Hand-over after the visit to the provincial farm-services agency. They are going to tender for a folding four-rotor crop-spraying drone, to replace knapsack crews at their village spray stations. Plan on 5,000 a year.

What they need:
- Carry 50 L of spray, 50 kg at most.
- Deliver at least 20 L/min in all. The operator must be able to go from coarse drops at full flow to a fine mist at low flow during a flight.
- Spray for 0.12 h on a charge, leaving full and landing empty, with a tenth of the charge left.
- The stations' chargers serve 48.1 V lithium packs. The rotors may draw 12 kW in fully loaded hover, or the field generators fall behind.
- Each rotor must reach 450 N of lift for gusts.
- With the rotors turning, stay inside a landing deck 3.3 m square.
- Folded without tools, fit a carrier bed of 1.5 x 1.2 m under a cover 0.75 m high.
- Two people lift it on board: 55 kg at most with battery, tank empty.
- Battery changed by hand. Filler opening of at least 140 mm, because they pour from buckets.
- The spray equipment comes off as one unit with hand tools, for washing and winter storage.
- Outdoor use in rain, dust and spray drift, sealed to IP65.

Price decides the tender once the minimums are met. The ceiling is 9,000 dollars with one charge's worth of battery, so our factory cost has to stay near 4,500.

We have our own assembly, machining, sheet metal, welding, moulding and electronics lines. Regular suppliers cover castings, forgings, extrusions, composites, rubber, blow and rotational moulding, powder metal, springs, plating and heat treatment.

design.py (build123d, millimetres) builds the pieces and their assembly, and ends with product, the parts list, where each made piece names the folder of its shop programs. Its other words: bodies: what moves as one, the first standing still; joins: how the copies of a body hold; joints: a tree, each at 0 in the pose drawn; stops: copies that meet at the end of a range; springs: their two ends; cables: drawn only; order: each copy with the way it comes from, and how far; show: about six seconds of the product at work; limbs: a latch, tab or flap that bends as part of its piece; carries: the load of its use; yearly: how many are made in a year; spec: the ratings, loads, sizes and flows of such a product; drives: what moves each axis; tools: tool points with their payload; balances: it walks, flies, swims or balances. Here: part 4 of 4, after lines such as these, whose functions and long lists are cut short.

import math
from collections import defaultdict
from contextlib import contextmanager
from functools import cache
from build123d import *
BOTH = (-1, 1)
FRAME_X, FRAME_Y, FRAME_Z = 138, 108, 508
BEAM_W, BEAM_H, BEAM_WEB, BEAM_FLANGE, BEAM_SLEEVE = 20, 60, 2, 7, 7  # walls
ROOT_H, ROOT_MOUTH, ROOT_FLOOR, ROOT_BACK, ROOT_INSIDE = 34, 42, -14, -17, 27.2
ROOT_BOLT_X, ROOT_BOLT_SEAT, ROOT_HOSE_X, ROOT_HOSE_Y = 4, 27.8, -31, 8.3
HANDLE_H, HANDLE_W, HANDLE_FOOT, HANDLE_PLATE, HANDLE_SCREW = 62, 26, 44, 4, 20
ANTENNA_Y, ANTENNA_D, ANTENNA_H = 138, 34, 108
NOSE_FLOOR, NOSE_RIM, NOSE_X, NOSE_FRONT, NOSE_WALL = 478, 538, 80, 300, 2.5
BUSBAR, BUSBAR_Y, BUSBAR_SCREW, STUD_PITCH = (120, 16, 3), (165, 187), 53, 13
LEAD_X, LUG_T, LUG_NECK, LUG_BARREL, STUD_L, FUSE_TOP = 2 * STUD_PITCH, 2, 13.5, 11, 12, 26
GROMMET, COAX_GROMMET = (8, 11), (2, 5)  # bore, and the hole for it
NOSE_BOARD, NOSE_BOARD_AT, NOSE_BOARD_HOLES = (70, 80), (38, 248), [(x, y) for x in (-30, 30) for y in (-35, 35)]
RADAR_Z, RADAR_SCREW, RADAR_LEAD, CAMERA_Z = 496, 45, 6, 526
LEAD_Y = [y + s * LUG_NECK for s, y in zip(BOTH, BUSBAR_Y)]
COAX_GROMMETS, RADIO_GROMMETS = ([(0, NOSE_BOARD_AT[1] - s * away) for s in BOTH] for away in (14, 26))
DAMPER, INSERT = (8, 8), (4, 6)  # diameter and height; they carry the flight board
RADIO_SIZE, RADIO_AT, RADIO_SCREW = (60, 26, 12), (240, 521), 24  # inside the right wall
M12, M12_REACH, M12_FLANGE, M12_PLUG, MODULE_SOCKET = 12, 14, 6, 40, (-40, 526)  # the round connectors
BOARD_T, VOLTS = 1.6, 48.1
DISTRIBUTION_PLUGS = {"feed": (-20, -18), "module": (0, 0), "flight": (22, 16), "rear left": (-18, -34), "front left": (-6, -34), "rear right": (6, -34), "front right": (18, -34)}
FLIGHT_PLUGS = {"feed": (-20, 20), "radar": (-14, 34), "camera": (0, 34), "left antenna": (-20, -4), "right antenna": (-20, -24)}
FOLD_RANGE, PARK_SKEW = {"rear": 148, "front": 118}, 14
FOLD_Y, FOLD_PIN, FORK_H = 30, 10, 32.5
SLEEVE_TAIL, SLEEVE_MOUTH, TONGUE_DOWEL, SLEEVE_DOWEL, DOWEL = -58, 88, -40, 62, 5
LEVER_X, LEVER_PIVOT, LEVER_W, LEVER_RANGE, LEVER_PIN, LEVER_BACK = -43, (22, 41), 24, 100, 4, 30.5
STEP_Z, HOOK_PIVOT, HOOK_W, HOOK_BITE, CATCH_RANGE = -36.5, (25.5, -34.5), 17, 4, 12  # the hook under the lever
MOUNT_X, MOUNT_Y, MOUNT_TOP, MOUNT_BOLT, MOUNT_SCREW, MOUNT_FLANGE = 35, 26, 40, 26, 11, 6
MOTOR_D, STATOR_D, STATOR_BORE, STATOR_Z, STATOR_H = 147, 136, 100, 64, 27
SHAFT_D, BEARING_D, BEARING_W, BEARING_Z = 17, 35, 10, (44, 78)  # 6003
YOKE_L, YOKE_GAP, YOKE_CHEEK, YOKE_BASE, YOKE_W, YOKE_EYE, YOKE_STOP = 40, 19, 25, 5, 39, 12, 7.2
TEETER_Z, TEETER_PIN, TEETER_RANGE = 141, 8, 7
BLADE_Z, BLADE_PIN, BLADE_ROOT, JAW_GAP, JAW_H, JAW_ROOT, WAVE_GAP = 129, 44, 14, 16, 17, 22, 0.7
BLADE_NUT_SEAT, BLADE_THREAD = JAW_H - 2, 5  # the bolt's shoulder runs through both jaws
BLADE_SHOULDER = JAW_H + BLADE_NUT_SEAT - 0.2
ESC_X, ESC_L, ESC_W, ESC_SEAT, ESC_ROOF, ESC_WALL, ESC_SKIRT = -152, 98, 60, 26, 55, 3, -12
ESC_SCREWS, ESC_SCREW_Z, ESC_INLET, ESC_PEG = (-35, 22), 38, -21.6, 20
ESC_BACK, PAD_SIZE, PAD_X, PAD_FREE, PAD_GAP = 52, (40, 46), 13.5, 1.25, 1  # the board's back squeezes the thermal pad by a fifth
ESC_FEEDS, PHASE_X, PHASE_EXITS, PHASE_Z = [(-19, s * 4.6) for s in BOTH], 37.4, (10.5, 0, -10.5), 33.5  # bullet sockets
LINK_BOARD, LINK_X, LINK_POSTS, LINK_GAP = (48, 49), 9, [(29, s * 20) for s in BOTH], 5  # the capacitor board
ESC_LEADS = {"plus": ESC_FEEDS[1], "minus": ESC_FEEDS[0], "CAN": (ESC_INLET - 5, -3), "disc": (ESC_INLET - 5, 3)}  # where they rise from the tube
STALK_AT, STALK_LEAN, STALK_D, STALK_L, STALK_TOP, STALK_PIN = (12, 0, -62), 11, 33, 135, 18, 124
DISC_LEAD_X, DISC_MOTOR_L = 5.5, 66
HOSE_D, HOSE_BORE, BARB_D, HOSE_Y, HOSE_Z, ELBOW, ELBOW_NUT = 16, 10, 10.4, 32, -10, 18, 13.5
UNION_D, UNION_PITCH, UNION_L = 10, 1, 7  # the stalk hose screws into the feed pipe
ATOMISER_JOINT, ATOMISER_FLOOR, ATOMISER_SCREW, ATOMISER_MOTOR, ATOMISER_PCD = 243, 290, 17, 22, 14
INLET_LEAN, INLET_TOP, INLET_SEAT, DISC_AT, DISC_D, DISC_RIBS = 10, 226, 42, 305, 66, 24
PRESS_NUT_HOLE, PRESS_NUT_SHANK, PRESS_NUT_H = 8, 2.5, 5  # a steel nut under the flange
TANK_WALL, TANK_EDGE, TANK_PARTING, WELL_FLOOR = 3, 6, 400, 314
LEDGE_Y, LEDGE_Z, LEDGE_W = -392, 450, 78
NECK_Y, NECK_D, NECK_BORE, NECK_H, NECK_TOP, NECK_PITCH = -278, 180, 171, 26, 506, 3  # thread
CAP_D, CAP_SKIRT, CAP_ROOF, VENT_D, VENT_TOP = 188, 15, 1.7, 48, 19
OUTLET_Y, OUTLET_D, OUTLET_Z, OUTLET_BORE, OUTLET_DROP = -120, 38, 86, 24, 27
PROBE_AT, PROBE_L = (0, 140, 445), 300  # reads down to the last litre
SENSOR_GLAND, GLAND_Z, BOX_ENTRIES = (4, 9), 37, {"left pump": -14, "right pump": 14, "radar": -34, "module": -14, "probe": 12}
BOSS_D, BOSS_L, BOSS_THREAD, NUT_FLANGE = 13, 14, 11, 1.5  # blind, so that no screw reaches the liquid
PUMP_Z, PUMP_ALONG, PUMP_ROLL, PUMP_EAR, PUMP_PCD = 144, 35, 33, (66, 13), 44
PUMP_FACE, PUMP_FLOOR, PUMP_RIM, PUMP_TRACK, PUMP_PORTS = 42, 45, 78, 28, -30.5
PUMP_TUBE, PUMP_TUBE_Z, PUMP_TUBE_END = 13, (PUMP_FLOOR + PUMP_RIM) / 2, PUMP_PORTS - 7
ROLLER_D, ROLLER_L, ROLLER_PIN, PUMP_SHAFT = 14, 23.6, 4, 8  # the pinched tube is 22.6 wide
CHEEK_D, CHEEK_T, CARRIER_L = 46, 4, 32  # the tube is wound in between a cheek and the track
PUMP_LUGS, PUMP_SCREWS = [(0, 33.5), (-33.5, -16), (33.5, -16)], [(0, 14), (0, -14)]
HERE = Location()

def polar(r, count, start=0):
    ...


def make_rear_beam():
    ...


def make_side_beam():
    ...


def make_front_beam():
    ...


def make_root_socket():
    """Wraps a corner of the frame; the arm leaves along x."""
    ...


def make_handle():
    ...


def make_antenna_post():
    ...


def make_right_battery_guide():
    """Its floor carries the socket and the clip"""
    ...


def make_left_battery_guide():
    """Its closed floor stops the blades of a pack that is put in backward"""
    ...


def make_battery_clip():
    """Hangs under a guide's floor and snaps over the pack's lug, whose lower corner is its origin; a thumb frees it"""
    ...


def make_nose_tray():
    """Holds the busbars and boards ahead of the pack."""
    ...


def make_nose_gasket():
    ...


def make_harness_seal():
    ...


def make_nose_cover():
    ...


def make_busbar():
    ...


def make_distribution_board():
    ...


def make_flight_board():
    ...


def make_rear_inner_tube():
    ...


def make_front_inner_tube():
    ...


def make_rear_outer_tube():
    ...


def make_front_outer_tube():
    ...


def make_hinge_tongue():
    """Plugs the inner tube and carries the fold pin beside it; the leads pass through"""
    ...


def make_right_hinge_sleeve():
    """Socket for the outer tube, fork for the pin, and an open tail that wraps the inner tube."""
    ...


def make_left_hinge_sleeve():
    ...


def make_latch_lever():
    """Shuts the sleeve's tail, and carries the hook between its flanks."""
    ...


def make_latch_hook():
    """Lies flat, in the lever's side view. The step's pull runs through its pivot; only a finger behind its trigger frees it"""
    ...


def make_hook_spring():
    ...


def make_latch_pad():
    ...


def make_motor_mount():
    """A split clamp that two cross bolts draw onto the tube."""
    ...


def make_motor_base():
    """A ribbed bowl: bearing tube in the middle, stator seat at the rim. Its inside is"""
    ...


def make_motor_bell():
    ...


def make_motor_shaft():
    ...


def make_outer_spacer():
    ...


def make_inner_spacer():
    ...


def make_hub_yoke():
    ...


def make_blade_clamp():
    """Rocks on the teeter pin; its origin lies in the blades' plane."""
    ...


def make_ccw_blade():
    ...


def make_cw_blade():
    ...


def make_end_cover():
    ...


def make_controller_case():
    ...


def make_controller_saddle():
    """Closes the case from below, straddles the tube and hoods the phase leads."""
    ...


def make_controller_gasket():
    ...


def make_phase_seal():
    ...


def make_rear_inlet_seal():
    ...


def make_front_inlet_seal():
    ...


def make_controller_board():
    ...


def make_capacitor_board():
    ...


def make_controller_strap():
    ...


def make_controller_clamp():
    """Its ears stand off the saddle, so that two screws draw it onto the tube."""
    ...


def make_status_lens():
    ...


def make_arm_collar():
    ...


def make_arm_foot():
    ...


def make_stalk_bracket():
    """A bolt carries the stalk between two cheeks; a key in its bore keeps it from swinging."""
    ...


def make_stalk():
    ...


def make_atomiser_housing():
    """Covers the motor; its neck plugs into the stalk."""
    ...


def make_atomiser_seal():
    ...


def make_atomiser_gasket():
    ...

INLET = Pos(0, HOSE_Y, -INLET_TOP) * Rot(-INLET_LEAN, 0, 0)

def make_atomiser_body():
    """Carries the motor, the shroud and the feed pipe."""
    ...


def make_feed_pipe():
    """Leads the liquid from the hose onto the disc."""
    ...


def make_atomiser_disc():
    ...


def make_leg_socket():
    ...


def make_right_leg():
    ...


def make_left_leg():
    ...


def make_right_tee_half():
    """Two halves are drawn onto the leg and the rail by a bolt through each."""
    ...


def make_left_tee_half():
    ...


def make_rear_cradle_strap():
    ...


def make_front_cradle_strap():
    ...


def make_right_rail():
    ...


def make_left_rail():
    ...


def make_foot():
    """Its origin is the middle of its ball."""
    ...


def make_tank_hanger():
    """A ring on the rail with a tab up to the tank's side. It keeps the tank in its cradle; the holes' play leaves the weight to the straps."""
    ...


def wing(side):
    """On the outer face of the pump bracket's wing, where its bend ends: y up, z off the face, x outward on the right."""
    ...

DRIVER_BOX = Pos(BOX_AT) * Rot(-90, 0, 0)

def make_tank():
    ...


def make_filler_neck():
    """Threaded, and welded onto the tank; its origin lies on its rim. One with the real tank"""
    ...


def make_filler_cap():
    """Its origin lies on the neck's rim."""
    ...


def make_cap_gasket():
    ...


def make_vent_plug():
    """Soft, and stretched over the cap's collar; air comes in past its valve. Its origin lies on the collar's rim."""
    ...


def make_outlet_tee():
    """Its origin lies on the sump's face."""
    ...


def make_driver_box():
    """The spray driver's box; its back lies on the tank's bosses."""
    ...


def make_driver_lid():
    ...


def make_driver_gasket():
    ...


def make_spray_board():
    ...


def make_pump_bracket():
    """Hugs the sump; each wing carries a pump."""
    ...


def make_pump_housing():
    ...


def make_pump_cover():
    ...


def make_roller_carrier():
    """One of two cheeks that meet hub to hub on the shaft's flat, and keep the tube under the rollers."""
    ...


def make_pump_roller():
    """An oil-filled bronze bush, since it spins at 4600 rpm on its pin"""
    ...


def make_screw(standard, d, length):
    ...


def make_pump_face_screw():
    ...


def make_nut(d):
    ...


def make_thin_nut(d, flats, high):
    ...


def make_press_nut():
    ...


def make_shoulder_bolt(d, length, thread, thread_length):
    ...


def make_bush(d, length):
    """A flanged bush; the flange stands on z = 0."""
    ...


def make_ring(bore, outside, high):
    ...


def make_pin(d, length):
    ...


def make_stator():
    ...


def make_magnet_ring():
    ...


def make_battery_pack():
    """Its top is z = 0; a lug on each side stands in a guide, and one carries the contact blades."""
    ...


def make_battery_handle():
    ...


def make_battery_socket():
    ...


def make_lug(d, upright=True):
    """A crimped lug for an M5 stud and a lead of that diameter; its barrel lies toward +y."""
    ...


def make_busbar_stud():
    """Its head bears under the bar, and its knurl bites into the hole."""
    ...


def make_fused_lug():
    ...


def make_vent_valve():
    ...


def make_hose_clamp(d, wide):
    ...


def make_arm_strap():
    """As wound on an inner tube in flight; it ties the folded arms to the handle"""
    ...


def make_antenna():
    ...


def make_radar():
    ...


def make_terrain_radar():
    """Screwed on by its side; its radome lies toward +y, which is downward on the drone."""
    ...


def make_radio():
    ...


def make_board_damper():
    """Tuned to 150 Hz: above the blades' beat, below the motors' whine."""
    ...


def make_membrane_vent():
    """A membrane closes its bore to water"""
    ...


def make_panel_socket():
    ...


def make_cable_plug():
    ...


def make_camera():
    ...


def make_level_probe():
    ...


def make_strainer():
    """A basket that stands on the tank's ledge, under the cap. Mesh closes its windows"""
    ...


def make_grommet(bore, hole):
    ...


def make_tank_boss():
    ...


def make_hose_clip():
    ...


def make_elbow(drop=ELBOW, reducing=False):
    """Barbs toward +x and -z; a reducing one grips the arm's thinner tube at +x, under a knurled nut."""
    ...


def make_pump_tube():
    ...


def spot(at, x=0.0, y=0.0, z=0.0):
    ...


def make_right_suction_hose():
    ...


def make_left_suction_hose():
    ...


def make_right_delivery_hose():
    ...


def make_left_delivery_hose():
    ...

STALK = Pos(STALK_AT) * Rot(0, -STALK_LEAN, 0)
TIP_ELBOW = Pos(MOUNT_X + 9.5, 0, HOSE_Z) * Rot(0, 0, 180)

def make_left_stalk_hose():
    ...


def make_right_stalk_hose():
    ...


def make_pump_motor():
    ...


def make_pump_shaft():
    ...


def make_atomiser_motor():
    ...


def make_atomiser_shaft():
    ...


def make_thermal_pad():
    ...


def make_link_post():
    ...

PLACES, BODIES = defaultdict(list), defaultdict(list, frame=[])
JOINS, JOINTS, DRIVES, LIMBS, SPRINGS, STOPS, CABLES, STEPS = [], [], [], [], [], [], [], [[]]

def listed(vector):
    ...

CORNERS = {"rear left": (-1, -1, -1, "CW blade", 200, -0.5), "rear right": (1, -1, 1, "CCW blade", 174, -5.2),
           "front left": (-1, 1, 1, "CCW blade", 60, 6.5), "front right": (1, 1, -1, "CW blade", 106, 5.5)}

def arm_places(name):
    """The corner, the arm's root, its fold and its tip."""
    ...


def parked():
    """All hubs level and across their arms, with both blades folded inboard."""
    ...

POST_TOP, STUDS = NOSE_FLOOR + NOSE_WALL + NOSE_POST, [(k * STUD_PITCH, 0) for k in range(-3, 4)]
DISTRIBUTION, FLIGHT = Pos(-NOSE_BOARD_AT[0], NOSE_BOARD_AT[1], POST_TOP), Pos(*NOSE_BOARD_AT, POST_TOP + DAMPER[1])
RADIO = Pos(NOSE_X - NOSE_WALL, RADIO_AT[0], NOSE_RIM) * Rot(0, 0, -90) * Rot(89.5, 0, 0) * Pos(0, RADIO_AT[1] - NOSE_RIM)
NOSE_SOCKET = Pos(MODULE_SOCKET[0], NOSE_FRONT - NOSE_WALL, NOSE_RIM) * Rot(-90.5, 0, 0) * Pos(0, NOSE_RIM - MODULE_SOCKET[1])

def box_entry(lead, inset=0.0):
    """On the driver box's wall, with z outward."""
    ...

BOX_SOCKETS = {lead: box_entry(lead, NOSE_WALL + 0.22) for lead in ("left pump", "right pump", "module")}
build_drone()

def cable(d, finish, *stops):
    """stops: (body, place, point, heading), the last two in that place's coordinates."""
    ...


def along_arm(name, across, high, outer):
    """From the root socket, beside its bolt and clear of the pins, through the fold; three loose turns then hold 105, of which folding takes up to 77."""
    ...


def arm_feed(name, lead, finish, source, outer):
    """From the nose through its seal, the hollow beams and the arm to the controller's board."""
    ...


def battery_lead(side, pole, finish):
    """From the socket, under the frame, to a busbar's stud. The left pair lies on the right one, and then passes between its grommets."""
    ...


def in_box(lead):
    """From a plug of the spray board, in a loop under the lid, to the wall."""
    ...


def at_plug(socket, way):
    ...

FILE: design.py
def wire_drone():
    lugs, boards = POST_TOP + BUSBAR[2], POST_TOP + BOARD_T
    (board_x, board_y), pads = NOSE_BOARD_AT, ESC_BACK - BOARD_T
    distribution, flight = (at * Pos(0, 0, BOARD_T) for at in (DISTRIBUTION, FLIGHT))
    for name, (x, y, side, *_) in CORNERS.items():
        corner, _, _, tip = arm_places(name)
        arm, esc, stud = f"{name} arm", tip * Pos(ESC_X, 0), x * (2 - y) * STUD_PITCH
        arm_feed(name, "plus", "red rubber", [((stud, BUSBAR_Y[0] - 8 - LUG_BARREL, lugs + 3.9), "-Y")], (3.2, 6.5))
        arm_feed(name, "minus", "black rubber", [((stud, LEAD_Y[1], lugs + LUG_BARREL), "+Z"), ((stud, LEAD_Y[1] - 19, lugs + LUG_BARREL + 19), "-Y")], (-3.2, 6.5))
        plug = spot(distribution, *DISTRIBUTION_PLUGS[name], 1)
        arm_feed(name, "CAN", "grey rubber", [(plug, "+Z"), ((0.8 * plug.X, BUSBAR_Y[1], boards + 39), (0.3, -1, 0))], (0, 11.5))
        for across in PHASE_EXITS:  # each ends in an angled bullet plug
            cable(6, "black rubber", (arm, esc, (PHASE_X + 4, across, PHASE_Z), "+X"), (arm, tip, (-81, across, PHASE_Z), "+X"), (arm, tip, (-61, across, STATOR_Z - 3), "+Z"))
        if y < 0:
            stalk = tip * STALK
            cable(HOSE_BORE, "black rubber", ("frame", corner, (ROOT_HOSE_X + ELBOW_NUT, -ROOT_HOSE_Y * x, HOSE_Z), "+X"), *along_arm(name, -ROOT_HOSE_Y * x, HOSE_Z, (0, HOSE_Z)),
                  (arm, esc, (-30, 0, HOSE_Z), "+X"), (arm, tip * TIP_ELBOW, (ELBOW_NUT, 0, 0), "-X"))
            cable(4, "black rubber", (arm, esc, (*ESC_LEADS["disc"], pads), "-Z"), (arm, esc, (*ESC_LEADS["disc"], 22), "-Z"), (arm, esc, (ESC_INLET + 9, 4, 8), "+X"),
                  (arm, tip, (30, 7 * side, 8), "+X"), (arm, tip, (43, 11 * side, -6), "-Z"), (arm, tip, (43, 11 * side, -44), "-Z"),
                  (arm, stalk, (17, 29 * side, -16), (-1, 0, -0.8)), (arm, stalk, (0, 22 * side, -35), (0, -0.7 * side, -1)), (arm, stalk, (0, 10 * side, -52), (0, -0.7 * side, -1)),
                  (arm, stalk, (DISC_LEAD_X, 0, -90), "-Z"), (arm, stalk, (DISC_LEAD_X, 0, DISC_MOTOR_L - ATOMISER_FLOOR), "-Z"))
    for side, hand, *grommets in zip(BOTH, ("left", "right"), COAX_GROMMETS, RADIO_GROMMETS):
        for pole, finish in zip(BOTH, ("red rubber", "black rubber")):
            battery_lead(side, pole, finish)
        post = Pos(side * FRAME_X, ANTENNA_Y, FRAME_Z + ROOT_H)
        ends = ("frame", flight, (*FLIGHT_PLUGS[f"{hand} antenna"], 1), "-Z"), ("frame", RADIO, (side * 8, 0, RADIO_SIZE[2]), "-Z")
        for across, grommet, end in zip(BOTH, grommets, ends):
            cable(2, "black rubber", ("frame", post, (across, 0, HANDLE_PLATE + 11), "-Z"), ("frame", post, (across, 10, 1.2), "+Y"), ("frame", post, (across, 22, 1.2), "+Y"),
                  ("frame", HERE, (side * 88, 210, 469 + 1.2 * across), (-side, 1, -0.4)), ("frame", HERE, (side * 16, grommet[1], 464), (-side, 0, 0)),
                  *[("frame", HERE, (*grommet, z), "+Z") for z in (NOSE_FLOOR - 2, boards + DAMPER[1] + 2)], end)
        pump = wing(side) * Pos(side * PUMP_ALONG, 0)
        cable(6, "black rubber", at_plug(BOX_SOCKETS[f"{hand} pump"], "+Z"), ("frame", HERE, (side * 22, 395, 226), (0, -1, -0.5)), ("frame", HERE, (side * 30, 226, 138), (0, -1, -0.4)),
              ("frame", HERE, (side * 36, 125, 122), (0, -1, -0.15)), ("frame", HERE, (side * 42, 30, 105), "-Y"), ("frame", HERE, (side * 50, -110, 104), "-Y"),
              ("frame", pump, (0, -30, 12), "+Y"), ("frame", pump, (0, -19, 12), "+Y"))
    cable(4, "black rubber", ("frame", distribution, (*DISTRIBUTION_PLUGS["module"], 0), "+Z"), ("frame", NOSE_SOCKET, (0, 0, -M12_FLANGE), "+Z"))
    cable(6, "black rubber", at_plug(NOSE_SOCKET, "+Z"), at_plug(BOX_SOCKETS["module"], "-Z"))
    for lead, socket in BOX_SOCKETS.items():
        cable(3, "black rubber", *in_box(lead), ("frame", socket, (0, 0, -M12_FLANGE), "+Z"))
    outward = {lead: [*in_box(lead), *[("frame", box_entry(lead), (0, 0, z), "+Z") for z in (-6, 4)]] for lead in ("probe", "radar")}
    cable(4, "black rubber", *outward["probe"], ("frame", HERE, (6, 385, 450), "-Y"), *[("frame", Pos(PROBE_AT), (-42, y, 5), "-Y") for y in (90, 27)], ("frame", Pos(PROBE_AT), (-15, 0, 5), "+X"))
    cable(4, "black rubber", *outward["radar"], ("frame", DRIVER_BOX, (-27, -60, GLAND_Z + 20), (0.3, 0, 1)), *[("frame", DRIVER_BOX, (-20, y, GLAND_Z + 40), "+Y") for y in (-42, -15)])
    cable(4, "black rubber", ("frame", HERE, (0, NOSE_FRONT + 2, RADAR_Z + RADAR_LEAD), "-Y"), ("frame", HERE, (0, NOSE_FRONT - 8, RADAR_Z + RADAR_LEAD), "-Y"), ("frame", flight, (*FLIGHT_PLUGS["radar"], 2), "+X"))
    cable(3, "black rubber", ("frame", HERE, (0, NOSE_FRONT - 16, CAMERA_Z), "-Y"), ("frame", RADIO, (-22, 6, RADIO_SIZE[2]), "-Z"))
    cable(3, "grey rubber", ("frame", RADIO, (-22, -2, RADIO_SIZE[2]), "+Z"), ("frame", flight, (*FLIGHT_PLUGS["camera"], 1), "-Z"))
    cable(4, "grey rubber", ("frame", distribution, (*DISTRIBUTION_PLUGS["flight"], 0), "+Z"), ("frame", HERE, (1, board_y + 18, boards + 18), "+X"), ("frame", flight, (*FLIGHT_PLUGS["feed"], 0), "-Z"))
    for s, y, finish in zip(BOTH, LEAD_Y, ("red rubber", "black rubber")):
        x, plug_y = DISTRIBUTION_PLUGS["feed"]
        cable(3, finish, ("frame", HERE, (0, y, lugs + (LUG_BARREL if s > 0 else FUSE_TOP)), "+Z"), ("frame", HERE, ((x - board_x) / 2, (y + board_y + plug_y) / 2, boards + 38 - 5 * s), (x - board_x, board_y + plug_y - y, 0)),
              ("frame", distribution, (x - 2.5 * s, plug_y, 0), "-Z"))
    cap = Pos(0, NECK_Y, NECK_TOP)
    cable(2, "white plastic", ("cap", cap, (-32, 0, VENT_TOP), (0, -1, -1)), ("cap", cap, (-22, -60, 10), (0.3, -1, 0)), ("cap", cap, (-12, -93, 7), (0.3, -1, -0.3)),
          ("cap", cap, (-5, -120, -25), (0, -0.4, -1)), ("cap", cap, (0, -126, LEDGE_Z - NECK_TOP), "-Z"))  # the vent plug's lanyard


wire_drone()

SCREWS = {
    "Frame bolt": ("ISO7380", 5, 30),
    "Frame screw, thread lock": ("ISO7380", 6, 10),
    "Root bolt, thread lock": ("ISO4762", 6, 60),
    "Handle screw, thread lock": ("ISO7380", 4, 10),
    "Bracket screw, thread lock": ("ISO7380", 4, 8),
    "Mount bolt": ("ISO4762", 5, 60),
    "Motor screw, thread lock": ("ISO4762", 6, 16),
    "Retainer screw, thread lock": ("ISO7380", 8, 16),
    "Yoke screw, thread lock": ("ISO4762", 5, 14),
    "Board screw, thread lock": ("ISO4762", 3, 6),
    "Stack screw, thread lock": ("ISO4762", 3, 14),
    "Cover screw, nylon patch": ("ISO4762", 3, 8),
    "Atomiser screw, thread lock": ("ISO4762", 2.5, 6),
    "Module bolt, thread lock": ("ISO4762", 6, 20),
    "Leg bolt": ("ISO7380", 5, 45),
    "Rail bolt": ("ISO7380", 5, 35),
    "Stalk bolt": ("ISO7380", 5, 50),
    "Tank screw, thread lock": ("ISO7380", 5, 12),
    "Tapping screw": ("TAPPING", 2.9, 9.5),
    "Short tapping screw": ("TAPPING", 2.9, 6.5),
    "Large tapping screw": ("TAPPING", 3.9, 9.5),
}


def copies(piece, shape):
    return [at * shape for at in PLACES[piece]]


def screw_copies(piece):
    return copies(piece, make_screw(*SCREWS[piece]))


if __name__ == "__main__":
    assembly = Compound(children=[
        *copies("Rear beam", make_rear_beam()),  # Rear beam
        *copies("Front beam", make_front_beam()),  # Front beam
        *copies("Side beam", make_side_beam()),  # Side beam
        *copies("Root socket", make_root_socket()),  # Root socket
        *copies("Handle", make_handle()),  # Handle
        *copies("Antenna post", make_antenna_post()),  # Antenna post
        *copies("Right battery guide", make_right_battery_guide()),  # Right battery guide
        *copies("Left battery guide", make_left_battery_guide()),  # Left battery guide
        *copies("Battery clip", make_battery_clip()),  # Battery clip
        *copies("Nose tray", make_nose_tray()),  # Nose tray
        *copies("Nose gasket", make_nose_gasket()),  # Nose gasket
        *copies("Harness seal", make_harness_seal()),  # Harness seal
        *copies("Nose cover", make_nose_cover()),  # Nose cover
        *copies("Busbar", make_busbar()),  # Busbar
        *copies("Distribution board", make_distribution_board()),  # Distribution board
        *copies("Flight board", make_flight_board()),  # Flight board
        *copies("Rear inner tube", make_rear_inner_tube()),  # Rear inner tube
        *copies("Front inner tube", make_front_inner_tube()),  # Front inner tube
        *copies("Rear outer tube", make_rear_outer_tube()),  # Rear outer tube
        *copies("Front outer tube", make_front_outer_tube()),  # Front outer tube
        *copies("Hinge tongue", make_hinge_tongue()),  # Hinge tongue
        *copies("Right hinge sleeve", make_right_hinge_sleeve()),  # Right hinge sleeve
        *copies("Left hinge sleeve", make_left_hinge_sleeve()),  # Left hinge sleeve
        *copies("Latch lever", make_latch_lever()),  # Latch lever
        *copies("Latch hook", make_latch_hook()),  # Latch hook
        *copies("Hook spring", make_hook_spring()),  # Hook spring
        *copies("Latch pad", make_latch_pad()),  # Latch pad
        *copies("Motor mount", make_motor_mount()),  # Motor mount
        *copies("Motor base", make_motor_base()),  # Motor base
        *copies("Motor bell", make_motor_bell()),  # Motor bell
        *copies("Motor shaft", make_motor_shaft()),  # Motor shaft
        *copies("Outer spacer", make_outer_spacer()),  # Outer spacer
        *copies("Inner spacer", make_inner_spacer()),  # Inner spacer
        *copies("Hub yoke", make_hub_yoke()),  # Hub yoke
        *copies("Blade clamp", make_blade_clamp()),  # Blade clamp
        *copies("CCW blade", make_ccw_blade()),  # CCW blade
        *copies("CW blade", make_cw_blade()),  # CW blade
        *copies("End cover", make_end_cover()),  # End cover
        *copies("Controller case", make_controller_case()),  # Controller case
        *copies("Controller saddle", make_controller_saddle()),  # Controller saddle
        *copies("Controller gasket", make_controller_gasket()),  # Controller gasket
        *copies("Phase seal", make_phase_seal()),  # Phase seal
        *copies("Rear inlet seal", make_rear_inlet_seal()),  # Rear inlet seal
        *copies("Front inlet seal", make_front_inlet_seal()),  # Front inlet seal
        *copies("Controller board", make_controller_board()),  # Controller board
        *copies("Capacitor board", make_capacitor_board()),  # Capacitor board
        *copies("Controller strap", make_controller_strap()),  # Controller strap
        *copies("Controller clamp", make_controller_clamp()),  # Controller clamp
        *copies("Status lens", make_status_lens()),  # Status lens
        *copies("Arm collar", make_arm_collar()),  # Arm collar
        *copies("Arm foot", make_arm_foot()),  # Arm foot
        *copies("Stalk bracket", make_stalk_bracket()),  # Stalk bracket
        *copies("Stalk", make_stalk()),  # Stalk
        *copies("Atomiser housing", make_atomiser_housing()),  # Atomiser housing
        *copies("Atomiser gasket", make_atomiser_gasket()),  # Atomiser gasket
        *copies("Atomiser seal", make_atomiser_seal()),  # Atomiser seal
        *copies("Atomiser body", make_atomiser_body()),  # Atomiser body
        *copies("Feed pipe", make_feed_pipe()),  # Feed pipe
        *copies("Atomiser disc", make_atomiser_disc()),  # Atomiser disc
        *copies("Leg socket", make_leg_socket()),  # Leg socket
        *copies("Right leg", make_right_leg()),  # Right leg
        *copies("Left leg", make_left_leg()),  # Left leg

        *copies("Right tee half", make_right_tee_half()),  # Right tee half
        *copies("Left tee half", make_left_tee_half()),  # Left tee half
        *copies("Right rail", make_right_rail()),  # Right rail
        *copies("Left rail", make_left_rail()),  # Left rail
        *copies("Rear cradle strap", make_rear_cradle_strap()),  # Rear cradle strap
        *copies("Front cradle strap", make_front_cradle_strap()),  # Front cradle strap
        *copies("Foot", make_foot()),  # Foot
        *copies("Tank hanger", make_tank_hanger()),  # Tank hanger
        *copies("Tank", make_tank()),  # Tank
        *copies("Filler neck", make_filler_neck()),  # Filler neck
        *copies("Filler cap", make_filler_cap()),  # Filler cap
        *copies("Cap gasket", make_cap_gasket()),  # Cap gasket
        *copies("Vent plug", make_vent_plug()),  # Vent plug
        *copies("Outlet tee", make_outlet_tee()),  # Outlet tee
        *copies("Driver box", make_driver_box()),  # Driver box
        *copies("Driver gasket", make_driver_gasket()),  # Driver gasket
        *copies("Driver lid", make_driver_lid()),  # Driver lid
        *copies("Spray board", make_spray_board()),  # Spray board
        *copies("Pump bracket", make_pump_bracket()),  # Pump bracket
        *copies("Pump housing", make_pump_housing()),  # Pump housing
        *copies("Pump cover", make_pump_cover()),  # Pump cover
        *copies("Roller carrier", make_roller_carrier()),  # Roller carrier
        *copies("Pump roller", make_pump_roller()),  # Pump roller
        *copies("Stator", make_stator()),  # Stator
        *copies("Magnet ring", make_magnet_ring()),  # Magnet ring
        *copies("Motor bearing outer ring", make_ring(22.8, BEARING_D, BEARING_W)),  # Motor bearing outer ring
        *copies("Motor bearing inner ring", make_ring(SHAFT_D, 22.8, BEARING_W)),  # Motor bearing inner ring
        *copies("Wave spring", make_ring(29.5, BEARING_D - 0.6, BEARING_Z[0] - MOUNT_TOP - 2)),  # Wave spring
        *copies("Beam sleeve", make_ring(5.3, BEAM_SLEEVE - 0.1, BEAM_W - BEAM_WEB)),  # Beam sleeve
        *copies("Retainer washer", make_ring(8.4, 21, 4)),  # Retainer washer
        *copies("Fold pin", make_shoulder_bolt(FOLD_PIN, 2 * FORK_H - 0.2, 8, 11)),  # Fold pin
        *copies("Teeter pin", make_shoulder_bolt(TEETER_PIN, 2 * YOKE_CHEEK - 0.2, 6, 9)),  # Teeter pin
        *copies("Blade bolt, thread lock", make_shoulder_bolt(FOLD_PIN, BLADE_SHOULDER, 8, BLADE_THREAD)),  # Blade bolt, thread lock
        *copies("Blade nut, thread lock", make_thin_nut(8, 13, 4)),  # Blade nut, thread lock
        *copies("Pivot bush", make_bush(FOLD_PIN, 6)),  # Pivot bush
        *copies("Fold bush", make_bush(FOLD_PIN, 11)),  # Fold bush
        *copies("Blade wave spring", make_ring(10.5, 18, WAVE_GAP)),  # Blade wave spring
        *copies("Teeter bush", make_bush(TEETER_PIN, 9)),  # Teeter bush
        *copies("Tongue pin", make_pin(DOWEL, 32)),  # Tongue pin
        *copies("Sleeve pin", make_pin(DOWEL, 45)),  # Sleeve pin
        *copies("Lever pin", make_pin(LEVER_PIN, LEVER_W)),  # Lever pin
        *copies("Leg dowel", make_pin(DOWEL, 12)),  # Leg dowel
        *copies("Press nut", make_press_nut()),  # Press nut
        *copies("Roller pin", make_pin(ROLLER_PIN, CARRIER_L)),  # Roller pin
        *copies("Stalk pin", make_ring(2.4, 4, 32)),  # Stalk pin
        *copies("Stalk sleeve", make_ring(5.3, BEAM_SLEEVE - 0.1, STALK_D)),  # Stalk sleeve
        *copies("Lock nut M3", make_nut(3)),  # Lock nut M3
        *copies("Lock nut M5", make_nut(5)),  # Lock nut M5
        *copies("Lock nut M6", make_nut(6)),  # Lock nut M6
        *copies("Lock nut M8", make_nut(8)),  # Lock nut M8
        *copies("Pump face screw", make_pump_face_screw()),  # Pump face screw
        *copies("Grommet", make_grommet(*GROMMET)),  # Grommet
        *copies("Membrane vent", make_membrane_vent()),  # Membrane vent
        *copies("Panel socket", make_panel_socket()),  # Panel socket
        *copies("Panel nut", make_thin_nut(M12, 15, 3)),  # Panel nut
        *copies("Cable plug", make_cable_plug()),  # Cable plug
        *copies("Threaded insert", make_ring(3, INSERT[0] + 0.06, INSERT[1])),  # Threaded insert
        *copies("Board damper", make_board_damper()),  # Board damper
        *copies("Radio", make_radio()),  # Radio
        *copies("Sensor grommet", make_grommet(*SENSOR_GLAND)),  # Sensor grommet
        *copies("Coax grommet", make_grommet(*COAX_GROMMET)),  # Coax grommet
        *copies("Tank grommet", make_grommet(9.6, 16)),  # Tank grommet
        *copies("Vent valve", make_vent_valve()),  # Vent valve
        *copies("Busbar stud", make_busbar_stud()),  # Busbar stud
        *copies("Battery lug", make_lug(8)),  # Battery lug
        *copies("Upright arm lug", make_lug(6)),  # Upright arm lug
        *copies("Flat arm lug", make_lug(6, upright=False)),  # Flat arm lug
        *copies("Feed lug", make_lug(3)),  # Feed lug
        *copies("Fused lug", make_fused_lug()),  # Fused lug
        *copies("Tank boss", make_tank_boss()),  # Tank boss
        *copies("Thermal pad", make_thermal_pad()),  # Thermal pad
        *copies("Link post", make_link_post()),  # Link post
        *copies("Board spacer", make_ring(3.2, 6, LINK_GAP)),  # Board spacer
        *copies("Battery pack", make_battery_pack()),  # Battery pack
        *copies("Battery handle", make_battery_handle()),  # Battery handle
        *copies("Battery socket", make_battery_socket()),  # Battery socket
        *copies("Satellite antenna", make_antenna()),  # Satellite antenna
        *copies("Obstacle radar", make_radar()),  # Obstacle radar
        *copies("Terrain radar", make_terrain_radar()),  # Terrain radar
        *copies("Pilot camera", make_camera()),  # Pilot camera
        *copies("Level probe", make_level_probe()),  # Level probe
        *copies("Filler strainer", make_strainer()),  # Filler strainer
        *copies("Pump motor", make_pump_motor()),  # Pump motor
        *copies("Pump shaft", make_pump_shaft()),  # Pump shaft
        *copies("Pump bearing outer ring", make_ring(10.6, 16, 5)),  # Pump bearing outer ring
        *copies("Pump bearing inner ring", make_ring(PUMP_SHAFT, 10.6, 5)),  # Pump bearing inner ring
        *copies("Pump tube", make_pump_tube()),  # Pump tube
        *copies("Atomiser motor", make_atomiser_motor()),  # Atomiser motor
        *copies("Atomiser shaft", make_atomiser_shaft()),  # Atomiser shaft
        *copies("Hose elbow", make_elbow()),  # Hose elbow
        *copies("Reducing elbow", make_elbow(reducing=True)),  # Reducing elbow
        *copies("Hose clamp", make_hose_clamp(HOSE_D, 7)),  # Hose clamp
        *copies("Tube clamp", make_hose_clamp(PUMP_TUBE, 6.4)),  # Tube clamp
        *copies("Latching clamp", make_hose_clamp(HOSE_D, 7)),  # Latching clamp
        *copies("Bulkhead elbow", make_elbow(38, reducing=True)),  # Bulkhead elbow
        *copies("Hose clip", make_hose_clip()),  # Hose clip
        *copies("Arm strap", make_arm_strap()),  # Arm strap
        *copies("Left suction hose", make_left_suction_hose()),  # Left suction hose
        *copies("Right suction hose", make_right_suction_hose()),  # Right suction hose
        *copies("Left delivery hose", make_left_delivery_hose()),  # Left delivery hose
        *copies("Right delivery hose", make_right_delivery_hose()),  # Right delivery hose
        *copies("Left stalk hose", make_left_stalk_hose()),  # Left stalk hose
        *copies("Right stalk hose", make_right_stalk_hose()),  # Right stalk hose
        *screw_copies("Frame bolt"),  # Frame bolt
        *screw_copies("Frame screw, thread lock"),  # Frame screw, thread lock
        *screw_copies("Root bolt, thread lock"),  # Root bolt, thread lock
        *screw_copies("Handle screw, thread lock"),  # Handle screw, thread lock
        *screw_copies("Bracket screw, thread lock"),  # Bracket screw, thread lock
        *screw_copies("Mount bolt"),  # Mount bolt
        *screw_copies("Motor screw, thread lock"),  # Motor screw, thread lock
        *screw_copies("Retainer screw, thread lock"),  # Retainer screw, thread lock
        *screw_copies("Yoke screw, thread lock"),  # Yoke screw, thread lock
        *screw_copies("Board screw, thread lock"),  # Board screw, thread lock
        *screw_copies("Stack screw, thread lock"),  # Stack screw, thread lock
        *screw_copies("Cover screw, nylon patch"),  # Cover screw, nylon patch
        *screw_copies("Atomiser screw, thread lock"),  # Atomiser screw, thread lock
        *screw_copies("Module bolt, thread lock"),  # Module bolt, thread lock
        *screw_copies("Leg bolt"),  # Leg bolt
        *screw_copies("Rail bolt"),  # Rail bolt
        *screw_copies("Stalk bolt"),  # Stalk bolt
        *screw_copies("Tank screw, thread lock"),  # Tank screw, thread lock
        *screw_copies("Tapping screw"),  # Tapping screw
        *screw_copies("Short tapping screw"),  # Short tapping screw
        *screw_copies("Large tapping screw"),  # Large tapping screw
    ])

ALLOY, CASTING, NYLON, ACETAL, RUBBER, STAINLESS = "aluminium 6061-T6", "aluminium A380", "PA6-GF30", "acetal (POM)", "rubber EPDM", "stainless steel 304"
ANODISED, PAINTED, BLACK, SOFT = "#26282b anodised", "#242527 paint", "#202123 plastic", "black rubber"
RED, WHITE, GREY, GREEN = "#cf2433 plastic", "#e6e8e8 plastic", "#4c5056 plastic", "green plastic"
MOTOR = "frameless outer-rotor brushless motor, stator 136 x 27, 78 rpm/V, 48 V 4000 W, sensorless"
PUMP_MOTOR = "sealed brushless planetary gear motor 38 mm, 5:1, 48 V 100 W, with Hall encoder"
DISC_MOTOR = "sealed brushless motor 22 mm with built-in driver and Hall encoder, 48 V 120 W, 16000 rpm"
BATTERY = "lithium-polymer battery 13S 48.1 V 24 Ah 1154 Wh 30C with protection board, thermistor, fuse and power switch"


def made(name, material, finish, **more):
    return {name: {"folder": name.lower().replace(" ", "_"), "material": material, "finish": finish, **more}}


def bought(name, finish, grams, **more):
    return {"bought": name, "finish": finish, "grams": grams, **more}


def standard(name):
    return {"bought": name, "material": STAINLESS, "finish": "stainless steel"}


def thread(male, d, pitch, start, end):
    return [{"male": male, "d": d, "pitch": pitch, "from": listed(start), "to": listed(end)}]


def tapped(d, pitch, mouths, run):
    return [thread(False, d, pitch, mouth, Vector(mouth) + Vector(run))[0] for mouth in mouths]


def shoulder_bolt(d, length, size, pitch, thread_length):
    grams = round(0.0062 * (d * d * (length + 8) + size * size * thread_length))
    return bought(f"low-head shoulder bolt {d} x {length:.0f}, M{size}, class 12.9, zinc flake", "zinc steel", grams, material="alloy steel 42CrMo4",
                  threads=thread(True, size, pitch, (0, 0, -length), (0, 0, -length - thread_length)))


def lug(shape, section, grams):
    return bought(f"{shape} tinned crimp lug M5, {section} mm2", "tin", grams, material="copper")


def stalk_hose(side):
    union = STALK * Rot(0, 0, 90 - 90 * side) * INLET
    return bought("corrugated spray hose 10 x 16 with sealing swivel union M10 x 1, 280 long", SOFT, 35, material="TPU", tube=HOSE_D,
                  threads=thread(True, UNION_D, UNION_PITCH, spot(union), spot(union, z=-UNION_L)))


def spray_line(name):
    mouth = spot(arm_places(name)[3] * STALK * Rot(0, 0, 90 + 90 * CORNERS[name][2]) * INLET, 0, 0, -65)
    return {"of": "water", "bar": 1, "in": [0, OUTLET_Y, OUTLET_Z + 10], "out": listed(mouth), "bore": 6}


def folding(end):
    """Both arms of one end: the hooks are pressed, the levers lifted, the hooks let go and the arms swung in."""
    steps = [("catch", CATCH_RANGE, 0.2), ("latch", LEVER_RANGE, 0.4), ("catch", 0, 0.1), ("arm", FOLD_RANGE[end], 1)]
    return [{"move": {f"{end} {hand} {part}": angle for hand in ("left", "right")}, "seconds": seconds} for part, angle, seconds in steps]


def running(turns):
    rotors = {f"{name} rotor": 360 * turns * (1 if row[3] == "CCW blade" else -1) for name, row in CORNERS.items()}
    return {**rotors, "left pump": 360 * turns, "right pump": -360 * turns, "left disc": 720 * turns, "right disc": -720 * turns}


product = {
    "name": "Folding quadcopter crop-spraying drone, 50 L",
    "yearly": 5000,
    "pieces": {
        **made("Rear beam", ALLOY, ANODISED),
        **made("Front beam", ALLOY, ANODISED),
        **made("Side beam", ALLOY, ANODISED),
        **made("Root socket", CASTING, PAINTED),
        **made("Handle", NYLON, BLACK),
        **made("Antenna post", "ASA", BLACK),
        **made("Right battery guide", NYLON, BLACK),
        **made("Left battery guide", NYLON, BLACK),
        **made("Battery clip", ACETAL, BLACK),
        **made("Nose tray", "PA6-GF30 V0", BLACK),
        **made("Nose gasket", "foam", SOFT),
        **made("Harness seal", RUBBER, SOFT),
        **made("Nose cover", "ASA", RED),
        **made("Busbar", "copper", "tin"),
        **made("Distribution board", "FR4", GREEN),
        **made("Flight board", "FR4", GREEN),
        **made("Rear inner tube", ALLOY, ANODISED),
        **made("Front inner tube", ALLOY, ANODISED),
        **made("Rear outer tube", ALLOY, ANODISED),
        **made("Front outer tube", ALLOY, ANODISED),
        **made("Hinge tongue", "alloy steel 42CrMo4", PAINTED),
        **made("Right hinge sleeve", "aluminium A356", PAINTED),
        **made("Left hinge sleeve", "aluminium A356", PAINTED),
        **made("Latch lever", CASTING, "#cf2433 paint"),
        **made("Latch hook", "sintered stainless steel", "stainless steel"),
        **made("Hook spring", STAINLESS, "stainless steel"),
        **made("Latch pad", RUBBER, SOFT),
        **made("Motor mount", CASTING, PAINTED),
        **made("Motor base", CASTING, PAINTED),
        **made("Motor bell", CASTING, PAINTED),
        **made("Motor shaft", "stainless steel 303", "stainless steel"),
        **made("Outer spacer", ALLOY, "aluminium"),
        **made("Inner spacer", ALLOY, "aluminium"),
        **made("Hub yoke", ALLOY, ANODISED),
        **made("Blade clamp", ALLOY, ANODISED),
        **made("CCW blade", "PPS-GF40", GREY),
        **made("CW blade", "PPS-GF40", GREY),
        **made("End cover", "PC", RED),
        **made("Controller case", CASTING, PAINTED),
        **made("Controller saddle", NYLON, BLACK),
        **made("Controller gasket", "foam", SOFT),
        **made("Phase seal", RUBBER, SOFT),
        **made("Rear inlet seal", RUBBER, SOFT),
        **made("Front inlet seal", RUBBER, SOFT),
        **made("Controller board", "FR4", GREEN),
        **made("Capacitor board", "FR4", GREEN),
        **made("Controller strap", NYLON, BLACK),
        **made("Controller clamp", NYLON, BLACK),
        **made("Status lens", "PC", WHITE),
        **made("Arm collar", RUBBER, SOFT),
        **made("Arm foot", NYLON, BLACK),
        **made("Stalk bracket", NYLON, BLACK),
        **made("Stalk", NYLON, BLACK),
        **made("Atomiser housing", NYLON, BLACK),
        **made("Atomiser gasket", "rubber FKM", SOFT),
        **made("Atomiser seal", RUBBER, SOFT),
        **made("Atomiser body", NYLON, BLACK),
        **made("Feed pipe", NYLON, BLACK),
        **made("Atomiser disc", ACETAL, BLACK),
        **made("Leg socket", CASTING, PAINTED),
        **made("Right leg", ALLOY, ANODISED),
        **made("Left leg", ALLOY, ANODISED),
        **made("Right tee half", NYLON, BLACK),
        **made("Left tee half", NYLON, BLACK),
        **made("Right rail", ALLOY, ANODISED),
        **made("Left rail", ALLOY, ANODISED),
        **made("Rear cradle strap", ALLOY, ANODISED),
        **made("Front cradle strap", ALLOY, ANODISED),
        **made("Foot", RUBBER, SOFT),
        **made("Tank hanger", NYLON, BLACK),
        **made("Tank", "HDPE", WHITE),
        **made("Filler neck", "HDPE", WHITE),
        **made("Filler cap", "PP", BLACK),
        **made("Cap gasket", "rubber FKM", SOFT),
        **made("Vent plug", "TPE", RED),
        **made("Outlet tee", "HDPE", BLACK),
        **made("Driver box", "PA6-GF30 V0", BLACK),
        **made("Driver gasket", "foam", SOFT),
        **made("Driver lid", "PA6-GF30 V0", BLACK),
        **made("Spray board", "FR4", GREEN),
        **made("Pump bracket", "aluminium 5052-H32", ANODISED),
        **made("Pump housing", NYLON, BLACK),
        **made("Pump cover", NYLON, BLACK),
        **made("Roller carrier", NYLON, BLACK),
        **made("Pump roller", "sintered bronze", "bronze"),
        "Stator": bought(MOTOR, "copper", 900),
        "Magnet ring": bought(MOTOR, PAINTED, 420),
        "Motor bearing outer ring": standard("BEARING 6003"),
        "Motor bearing inner ring": standard("BEARING 6003"),
        "Wave spring": bought("bearing preload wave spring washer 29.5 x 34.4, 3 free, 2 fitted", "stainless steel", 2, material=STAINLESS),
        "Beam sleeve": bought("spacer sleeve for M5, 5.3 x 7 x 18", "stainless steel", 2.2, material=STAINLESS),
        "Retainer washer": bought("heavy washer DIN 7349 M8", "stainless steel", 9, material=STAINLESS),
        "Fold pin": shoulder_bolt(FOLD_PIN, 2 * FORK_H - 0.2, 8, 1.25, 11),
        "Teeter pin": shoulder_bolt(TEETER_PIN, 2 * YOKE_CHEEK - 0.2, 6, 1, 9),
        "Blade bolt, thread lock": shoulder_bolt(FOLD_PIN, BLADE_SHOULDER, 8, 1.25, BLADE_THREAD),
        "Blade nut, thread lock": standard("ISO4035 M8"),
        "Pivot bush": bought("flanged steel-backed PTFE bush 10 x 12 x 7", "dark grey paint", 2.8, material="steel DC01"),
        "Fold bush": bought("flanged steel-backed PTFE bush 10 x 12 x 12", "dark grey paint", 4, material="steel DC01"),
        "Blade wave spring": bought("wave spring washer 10.5 x 18, 1.5 free, 0.7 fitted, 100 N", "stainless steel", 0.4, material="stainless spring steel 301"),
        "Teeter bush": bought("flanged polymer bush 8 x 10 x 10", "dark grey plastic", 0.6, material=ACETAL),
        "Tongue pin": bought("coiled spring pin ISO 8750, 5 x 32", "stainless steel", 3, material=STAINLESS),
        "Sleeve pin": standard("ISO2338 5x45"),
        "Lever pin": standard("ISO2338 4x24"),
        "Leg dowel": standard("ISO2338 5x12"),
        "Press nut": bought("knurled press-in nut M6", "stainless steel", 3, material=STAINLESS, threads=thread(False, 6, 1, (0, 0, -PRESS_NUT_SHANK), (0, 0, PRESS_NUT_H))),
        "Roller pin": bought("hardened stainless dowel pin ISO 8734 4 x 32", "stainless steel", 3, material="stainless steel 420"),
        "Stalk pin": bought("slotted spring pin ISO 8752 4 x 32", "stainless steel", 2, material=STAINLESS),
        "Stalk sleeve": bought("spacer sleeve for M5, 5.3 x 7 x 33", "stainless steel", 4, material=STAINLESS),
        "Lock nut M3": standard("ISO10511 M3"),
        "Lock nut M5": standard("ISO7040 M5"),
        "Lock nut M6": standard("ISO7040 M6"),
        "Lock nut M8": standard("ISO7040 M8"),
        "Pump face screw": standard("ISO10642 M3x8"),
        "Grommet": bought("cable grommet 8 x 11", SOFT, 0.5, material=RUBBER),
        "Membrane vent": bought("push-in ePTFE membrane vent for a 9 mm hole, IP67", SOFT, 0.4, material="TPE"),
        "Panel socket": bought("rear-mount M12 power and signal socket with pigtail, 63 V 8 A, IP67", "nickel", 12, threads=thread(True, M12, 1, (0, 0, 0), (0, 0, M12_REACH))),
        "Panel nut": bought("panel nut M12 x 1", "nickel", 2, material="brass C360", threads=tapped(M12, 1, [(0, 0, 0)], (0, 0, 3))),
        "Cable plug": bought("keyed M12 cable plug, 63 V 8 A, IP67", BLACK, 14, threads=tapped(M12, 1, [(0, 0, -7)], (0, 0, 7))),
        "Threaded insert": bought("knurled heat-set insert M3 x 6", "brass", 0.3, material="brass C360", threads=tapped(3, 0.5, [(0, 0, 0)], (0, 0, INSERT[1]))),
        "Board damper": bought("bobbin damper 8 x 8, M3 stud and socket, 8 N/mm", SOFT, 1.2,
                               threads=thread(True, 3, 0.5, (0, 0, 0), (0, 0, -5)) + tapped(3, 0.5, [(0, 0, DAMPER[1])], (0, 0, -4.6))),
        "Radio": bought("control and video radio module 2.4 GHz with two antenna ports, 12 V 6 W", ANODISED, 35, threads=tapped(3, 0.5, [(s * RADIO_SCREW, 0, 0) for s in BOTH], (0, 0, 5))),
        "Sensor grommet": bought("cable grommet 4 x 9", SOFT, 0.4, material=RUBBER),
        "Coax grommet": bought("cable grommet 2 x 5", SOFT, 0.1, material=RUBBER),
        "Tank grommet": bought("push-in tank grommet 10 x 16", SOFT, 1.5, material="rubber FKM"),
        "Vent valve": bought("umbrella check valve 18 mm, opens at 5 mbar", SOFT, 0.5, material="rubber FKM"),
        "Busbar stud": bought("headed, knurled press-in stud M5 x 12", "stainless steel", 2.3, material=STAINLESS, threads=thread(True, 5, 0.8, (0, 0, BUSBAR[2]), (0, 0, STUD_L))),
        "Battery lug": lug("angled", 25, 5),
        "Upright arm lug": lug("angled", 10, 4),
        "Flat arm lug": lug("straight", 10, 4),
        "Feed lug": lug("angled", 2.5, 2),
        "Fused lug": bought("ring lug M5 with in-line fuse holder and 15 A 125 V DC ceramic fuse", BLACK, 6),
        "Tank boss": bought("spin-weld tank boss with blind M5 insert", WHITE, 4, material="HDPE", threads=tapped(5, 0.8, [(0, 0, 0)], (0, 0, -BOSS_THREAD))),
        "Thermal pad": bought("ultra-soft thermal pad 40 x 46 x 1.25, 6 W/mK", "grey rubber", 7, material="silicone"),
        "Link post": bought("tinned board-to-board solder post 5 x 5, ends 3", "tin", 1, material="copper"),
        "Board spacer": bought("spacer sleeve for M3, 3.2 x 6 x 5", "aluminium", 0.3, material=ALLOY),
        "Battery pack": bought(BATTERY, "#a9adb0 plastic", 7900),
        "Battery handle": bought(BATTERY, BLACK, 100),
        "Battery socket": bought("two-pole power socket for four 12 x 3 blades, two a pole, floating contacts, 60 V 700 A, with pre-charge contact", BLACK, 110),
        "Satellite antenna": bought("combined RTK helix and 2.4 GHz antenna element 3.3 V 0.1 W", BLACK, 25),
        "Obstacle radar": bought("obstacle radar module 12 V 5 W, CAN, IP67", BLACK, 320, threads=tapped(4, 0.7, [(s * RADAR_SCREW, 0, 0) for s in BOTH], (0, 8, 0))),
        "Terrain radar": bought("terrain radar module 12 V 2 W, CAN, IP67", BLACK, 90, threads=tapped(4, 0.7, [(s * 18, 0, 0) for s in BOTH], (0, 0, 8))),
        "Pilot camera": bought("barrel camera 12 V 2 W, IP67", BLACK, 15),
        "Level probe": bought(f"sealed liquid level probe {PROBE_L} mm, 12 V 0.1 W", BLACK, 40, material="PP"),
        "Filler strainer": bought("tank filler strainer basket for a 171 mm neck, 30 mesh", BLACK, 60, material="PP"),
        "Pump motor": bought(PUMP_MOTOR, PAINTED, 250, threads=tapped(3, 0.5, [(*at, PUMP_FACE) for at in PUMP_SCREWS], (0, 0, -7))),
        "Pump shaft": bought(PUMP_MOTOR, "stainless steel", 17),
        "Pump bearing outer ring": standard("BEARING 688"),
        "Pump bearing inner ring": standard("BEARING 688"),
        "Pump tube": bought("peristaltic pump tube 10 x 13", "#d8cfa8 rubber", 8, material="TPE", tube=PUMP_TUBE),
        "Atomiser motor": bought(DISC_MOTOR, PAINTED, 120, threads=tapped(2.5, 0.45, [(*at, 0) for at in polar(ATOMISER_PCD / 2, 2)], (0, 0, 5))),
        "Atomiser shaft": bought(DISC_MOTOR, "stainless steel", 5, threads=thread(True, 3, 0.5, (0, 0, ATOMISER_FLOOR - DISC_AT), (0, 0, ATOMISER_FLOOR - DISC_AT - 7))),
        "Hose elbow": bought("barbed hose elbow 10 mm", BLACK, 2, material="PP"),
        "Reducing elbow": bought("hose elbow, 10 mm barb to 8 x 10 tube fitting with nut", BLACK, 3, material="PP"),
        "Hose clamp": bought("single-ear hose clamp 16 mm", "stainless steel", 2, material=STAINLESS),
        "Tube clamp": bought("single-ear hose clamp 13 mm", "stainless steel", 1.5, material=STAINLESS),
        "Latching clamp": bought("reusable latching hose clamp 16 mm, closed and opened with pliers", "stainless steel", 2, material=STAINLESS),
        "Bulkhead elbow": bought("bulkhead hose elbow, 10 mm barb to 8 x 10 tube fitting with nut", BLACK, 5, material="PP"),
        "Hose clip": bought("stand-off hose clip 16 mm with M5 stud", BLACK, 5, material="PA6", threads=thread(True, 5, 0.8, (0, 0, 0), (0, 0, -8))),
        "Arm strap": bought("hook-and-loop strap 25 x 1100", BLACK, 35, material="PA6"),
        "Left suction hose": bought("spray hose 10 x 16, 155 long", SOFT, 22, material="TPU", tube=HOSE_D),
        "Right suction hose": bought("spray hose 10 x 16, 155 long", SOFT, 22, material="TPU", tube=HOSE_D),
        "Left delivery hose": bought("spray hose 10 x 16, 500 long", SOFT, 72, material="TPU", tube=HOSE_D),
        "Right delivery hose": bought("spray hose 10 x 16, 500 long", SOFT, 72, material="TPU", tube=HOSE_D),
        "Left stalk hose": stalk_hose(1),
        "Right stalk hose": stalk_hose(-1),
        **{name: standard(f"{kind} {'M' * (kind != 'TAPPING')}{d}x{length}") for name, (kind, d, length) in SCREWS.items()},
    },
    "bodies": BODIES,
    "joins": JOINS,
    "joints": JOINTS,
    "limbs": LIMBS,
    "springs": SPRINGS,
    "stops": STOPS,
    "drives": DRIVES,
    "tools": [{"on": "Tank-1", "at": [0, 0, WELL_FLOOR], "payload_kg": 50}],  # at the liquid's centre of mass
    "carries": [{"on": ["Tank-1"], "newtons": 490}],
    "balances": True,
    # 48.1 V: one pack with its own switch and fuse, by one socket and two 25 mm2 leads a pole to the busbars; 260 A in hover, 680 A peak.
    #   Each rotor: 10 mm2 pair from the busbars to bullet sockets on its controller board (62 A, 170 A peak);
    #     three plugged phase leads to the stator (98 A in hover, 131 A rated, 245 A peak).
    #   Each disc motor: four-core lead (2.5 A, 5.8 A peak, speed and tacho) from a 7 A fuse on the controller board of its rear arm.
    #   Distribution board: 2.5 mm2 pair behind a 15 A fuse at the busbar.
    #   Spray board: module cable from the distribution board's 8 A fuse, limited to 6 A; each pump: one cable with phases and Hall lines (2.5 A). These have M12 plugs.
    # 12 V, 2 A: the distribution board's converter; by four-core cable with CAN to the flight board. Controllers and spray board make their own 12 V.
    #   CAN: from the distribution board to each controller, and in the module cable to the spray board.
    #   Flight board: both antennas by coax, whose baseline gives the heading; obstacle radar; radio. Radio: both antennas by coax, camera.
    #   Spray board: level probe, terrain radar.
    # There is no brake or stop button: the handset disarms the drives, and the pack's switch cuts the supply.
    "cables": CABLES,
    "order": [{"put": STEPS[0][0]["put"]}, *STEPS[0][1:]],
    "show": [
        {"move": running(4), "seconds": 3, "steady": True},
        {"move": {joint: value + running(4).get(joint, 0) for joint, value in parked().items()}, "seconds": 1},
        *folding("rear"),
        *folding("front"),
    ],
    "spec": {"grams": 46000, "volts": VOLTS, "watts": 12000, "run_hours": 0.12, "ip": 65, "use": "outdoor",
             "loads": [{"on": "Motor mount-3", "newtons": 450, "way": [0, 0, 1]}],  # a rotor's peak lift, on the longer outer arm
             "flows": [spray_line(f"rear {hand}") for hand in ("left", "right")]},
}
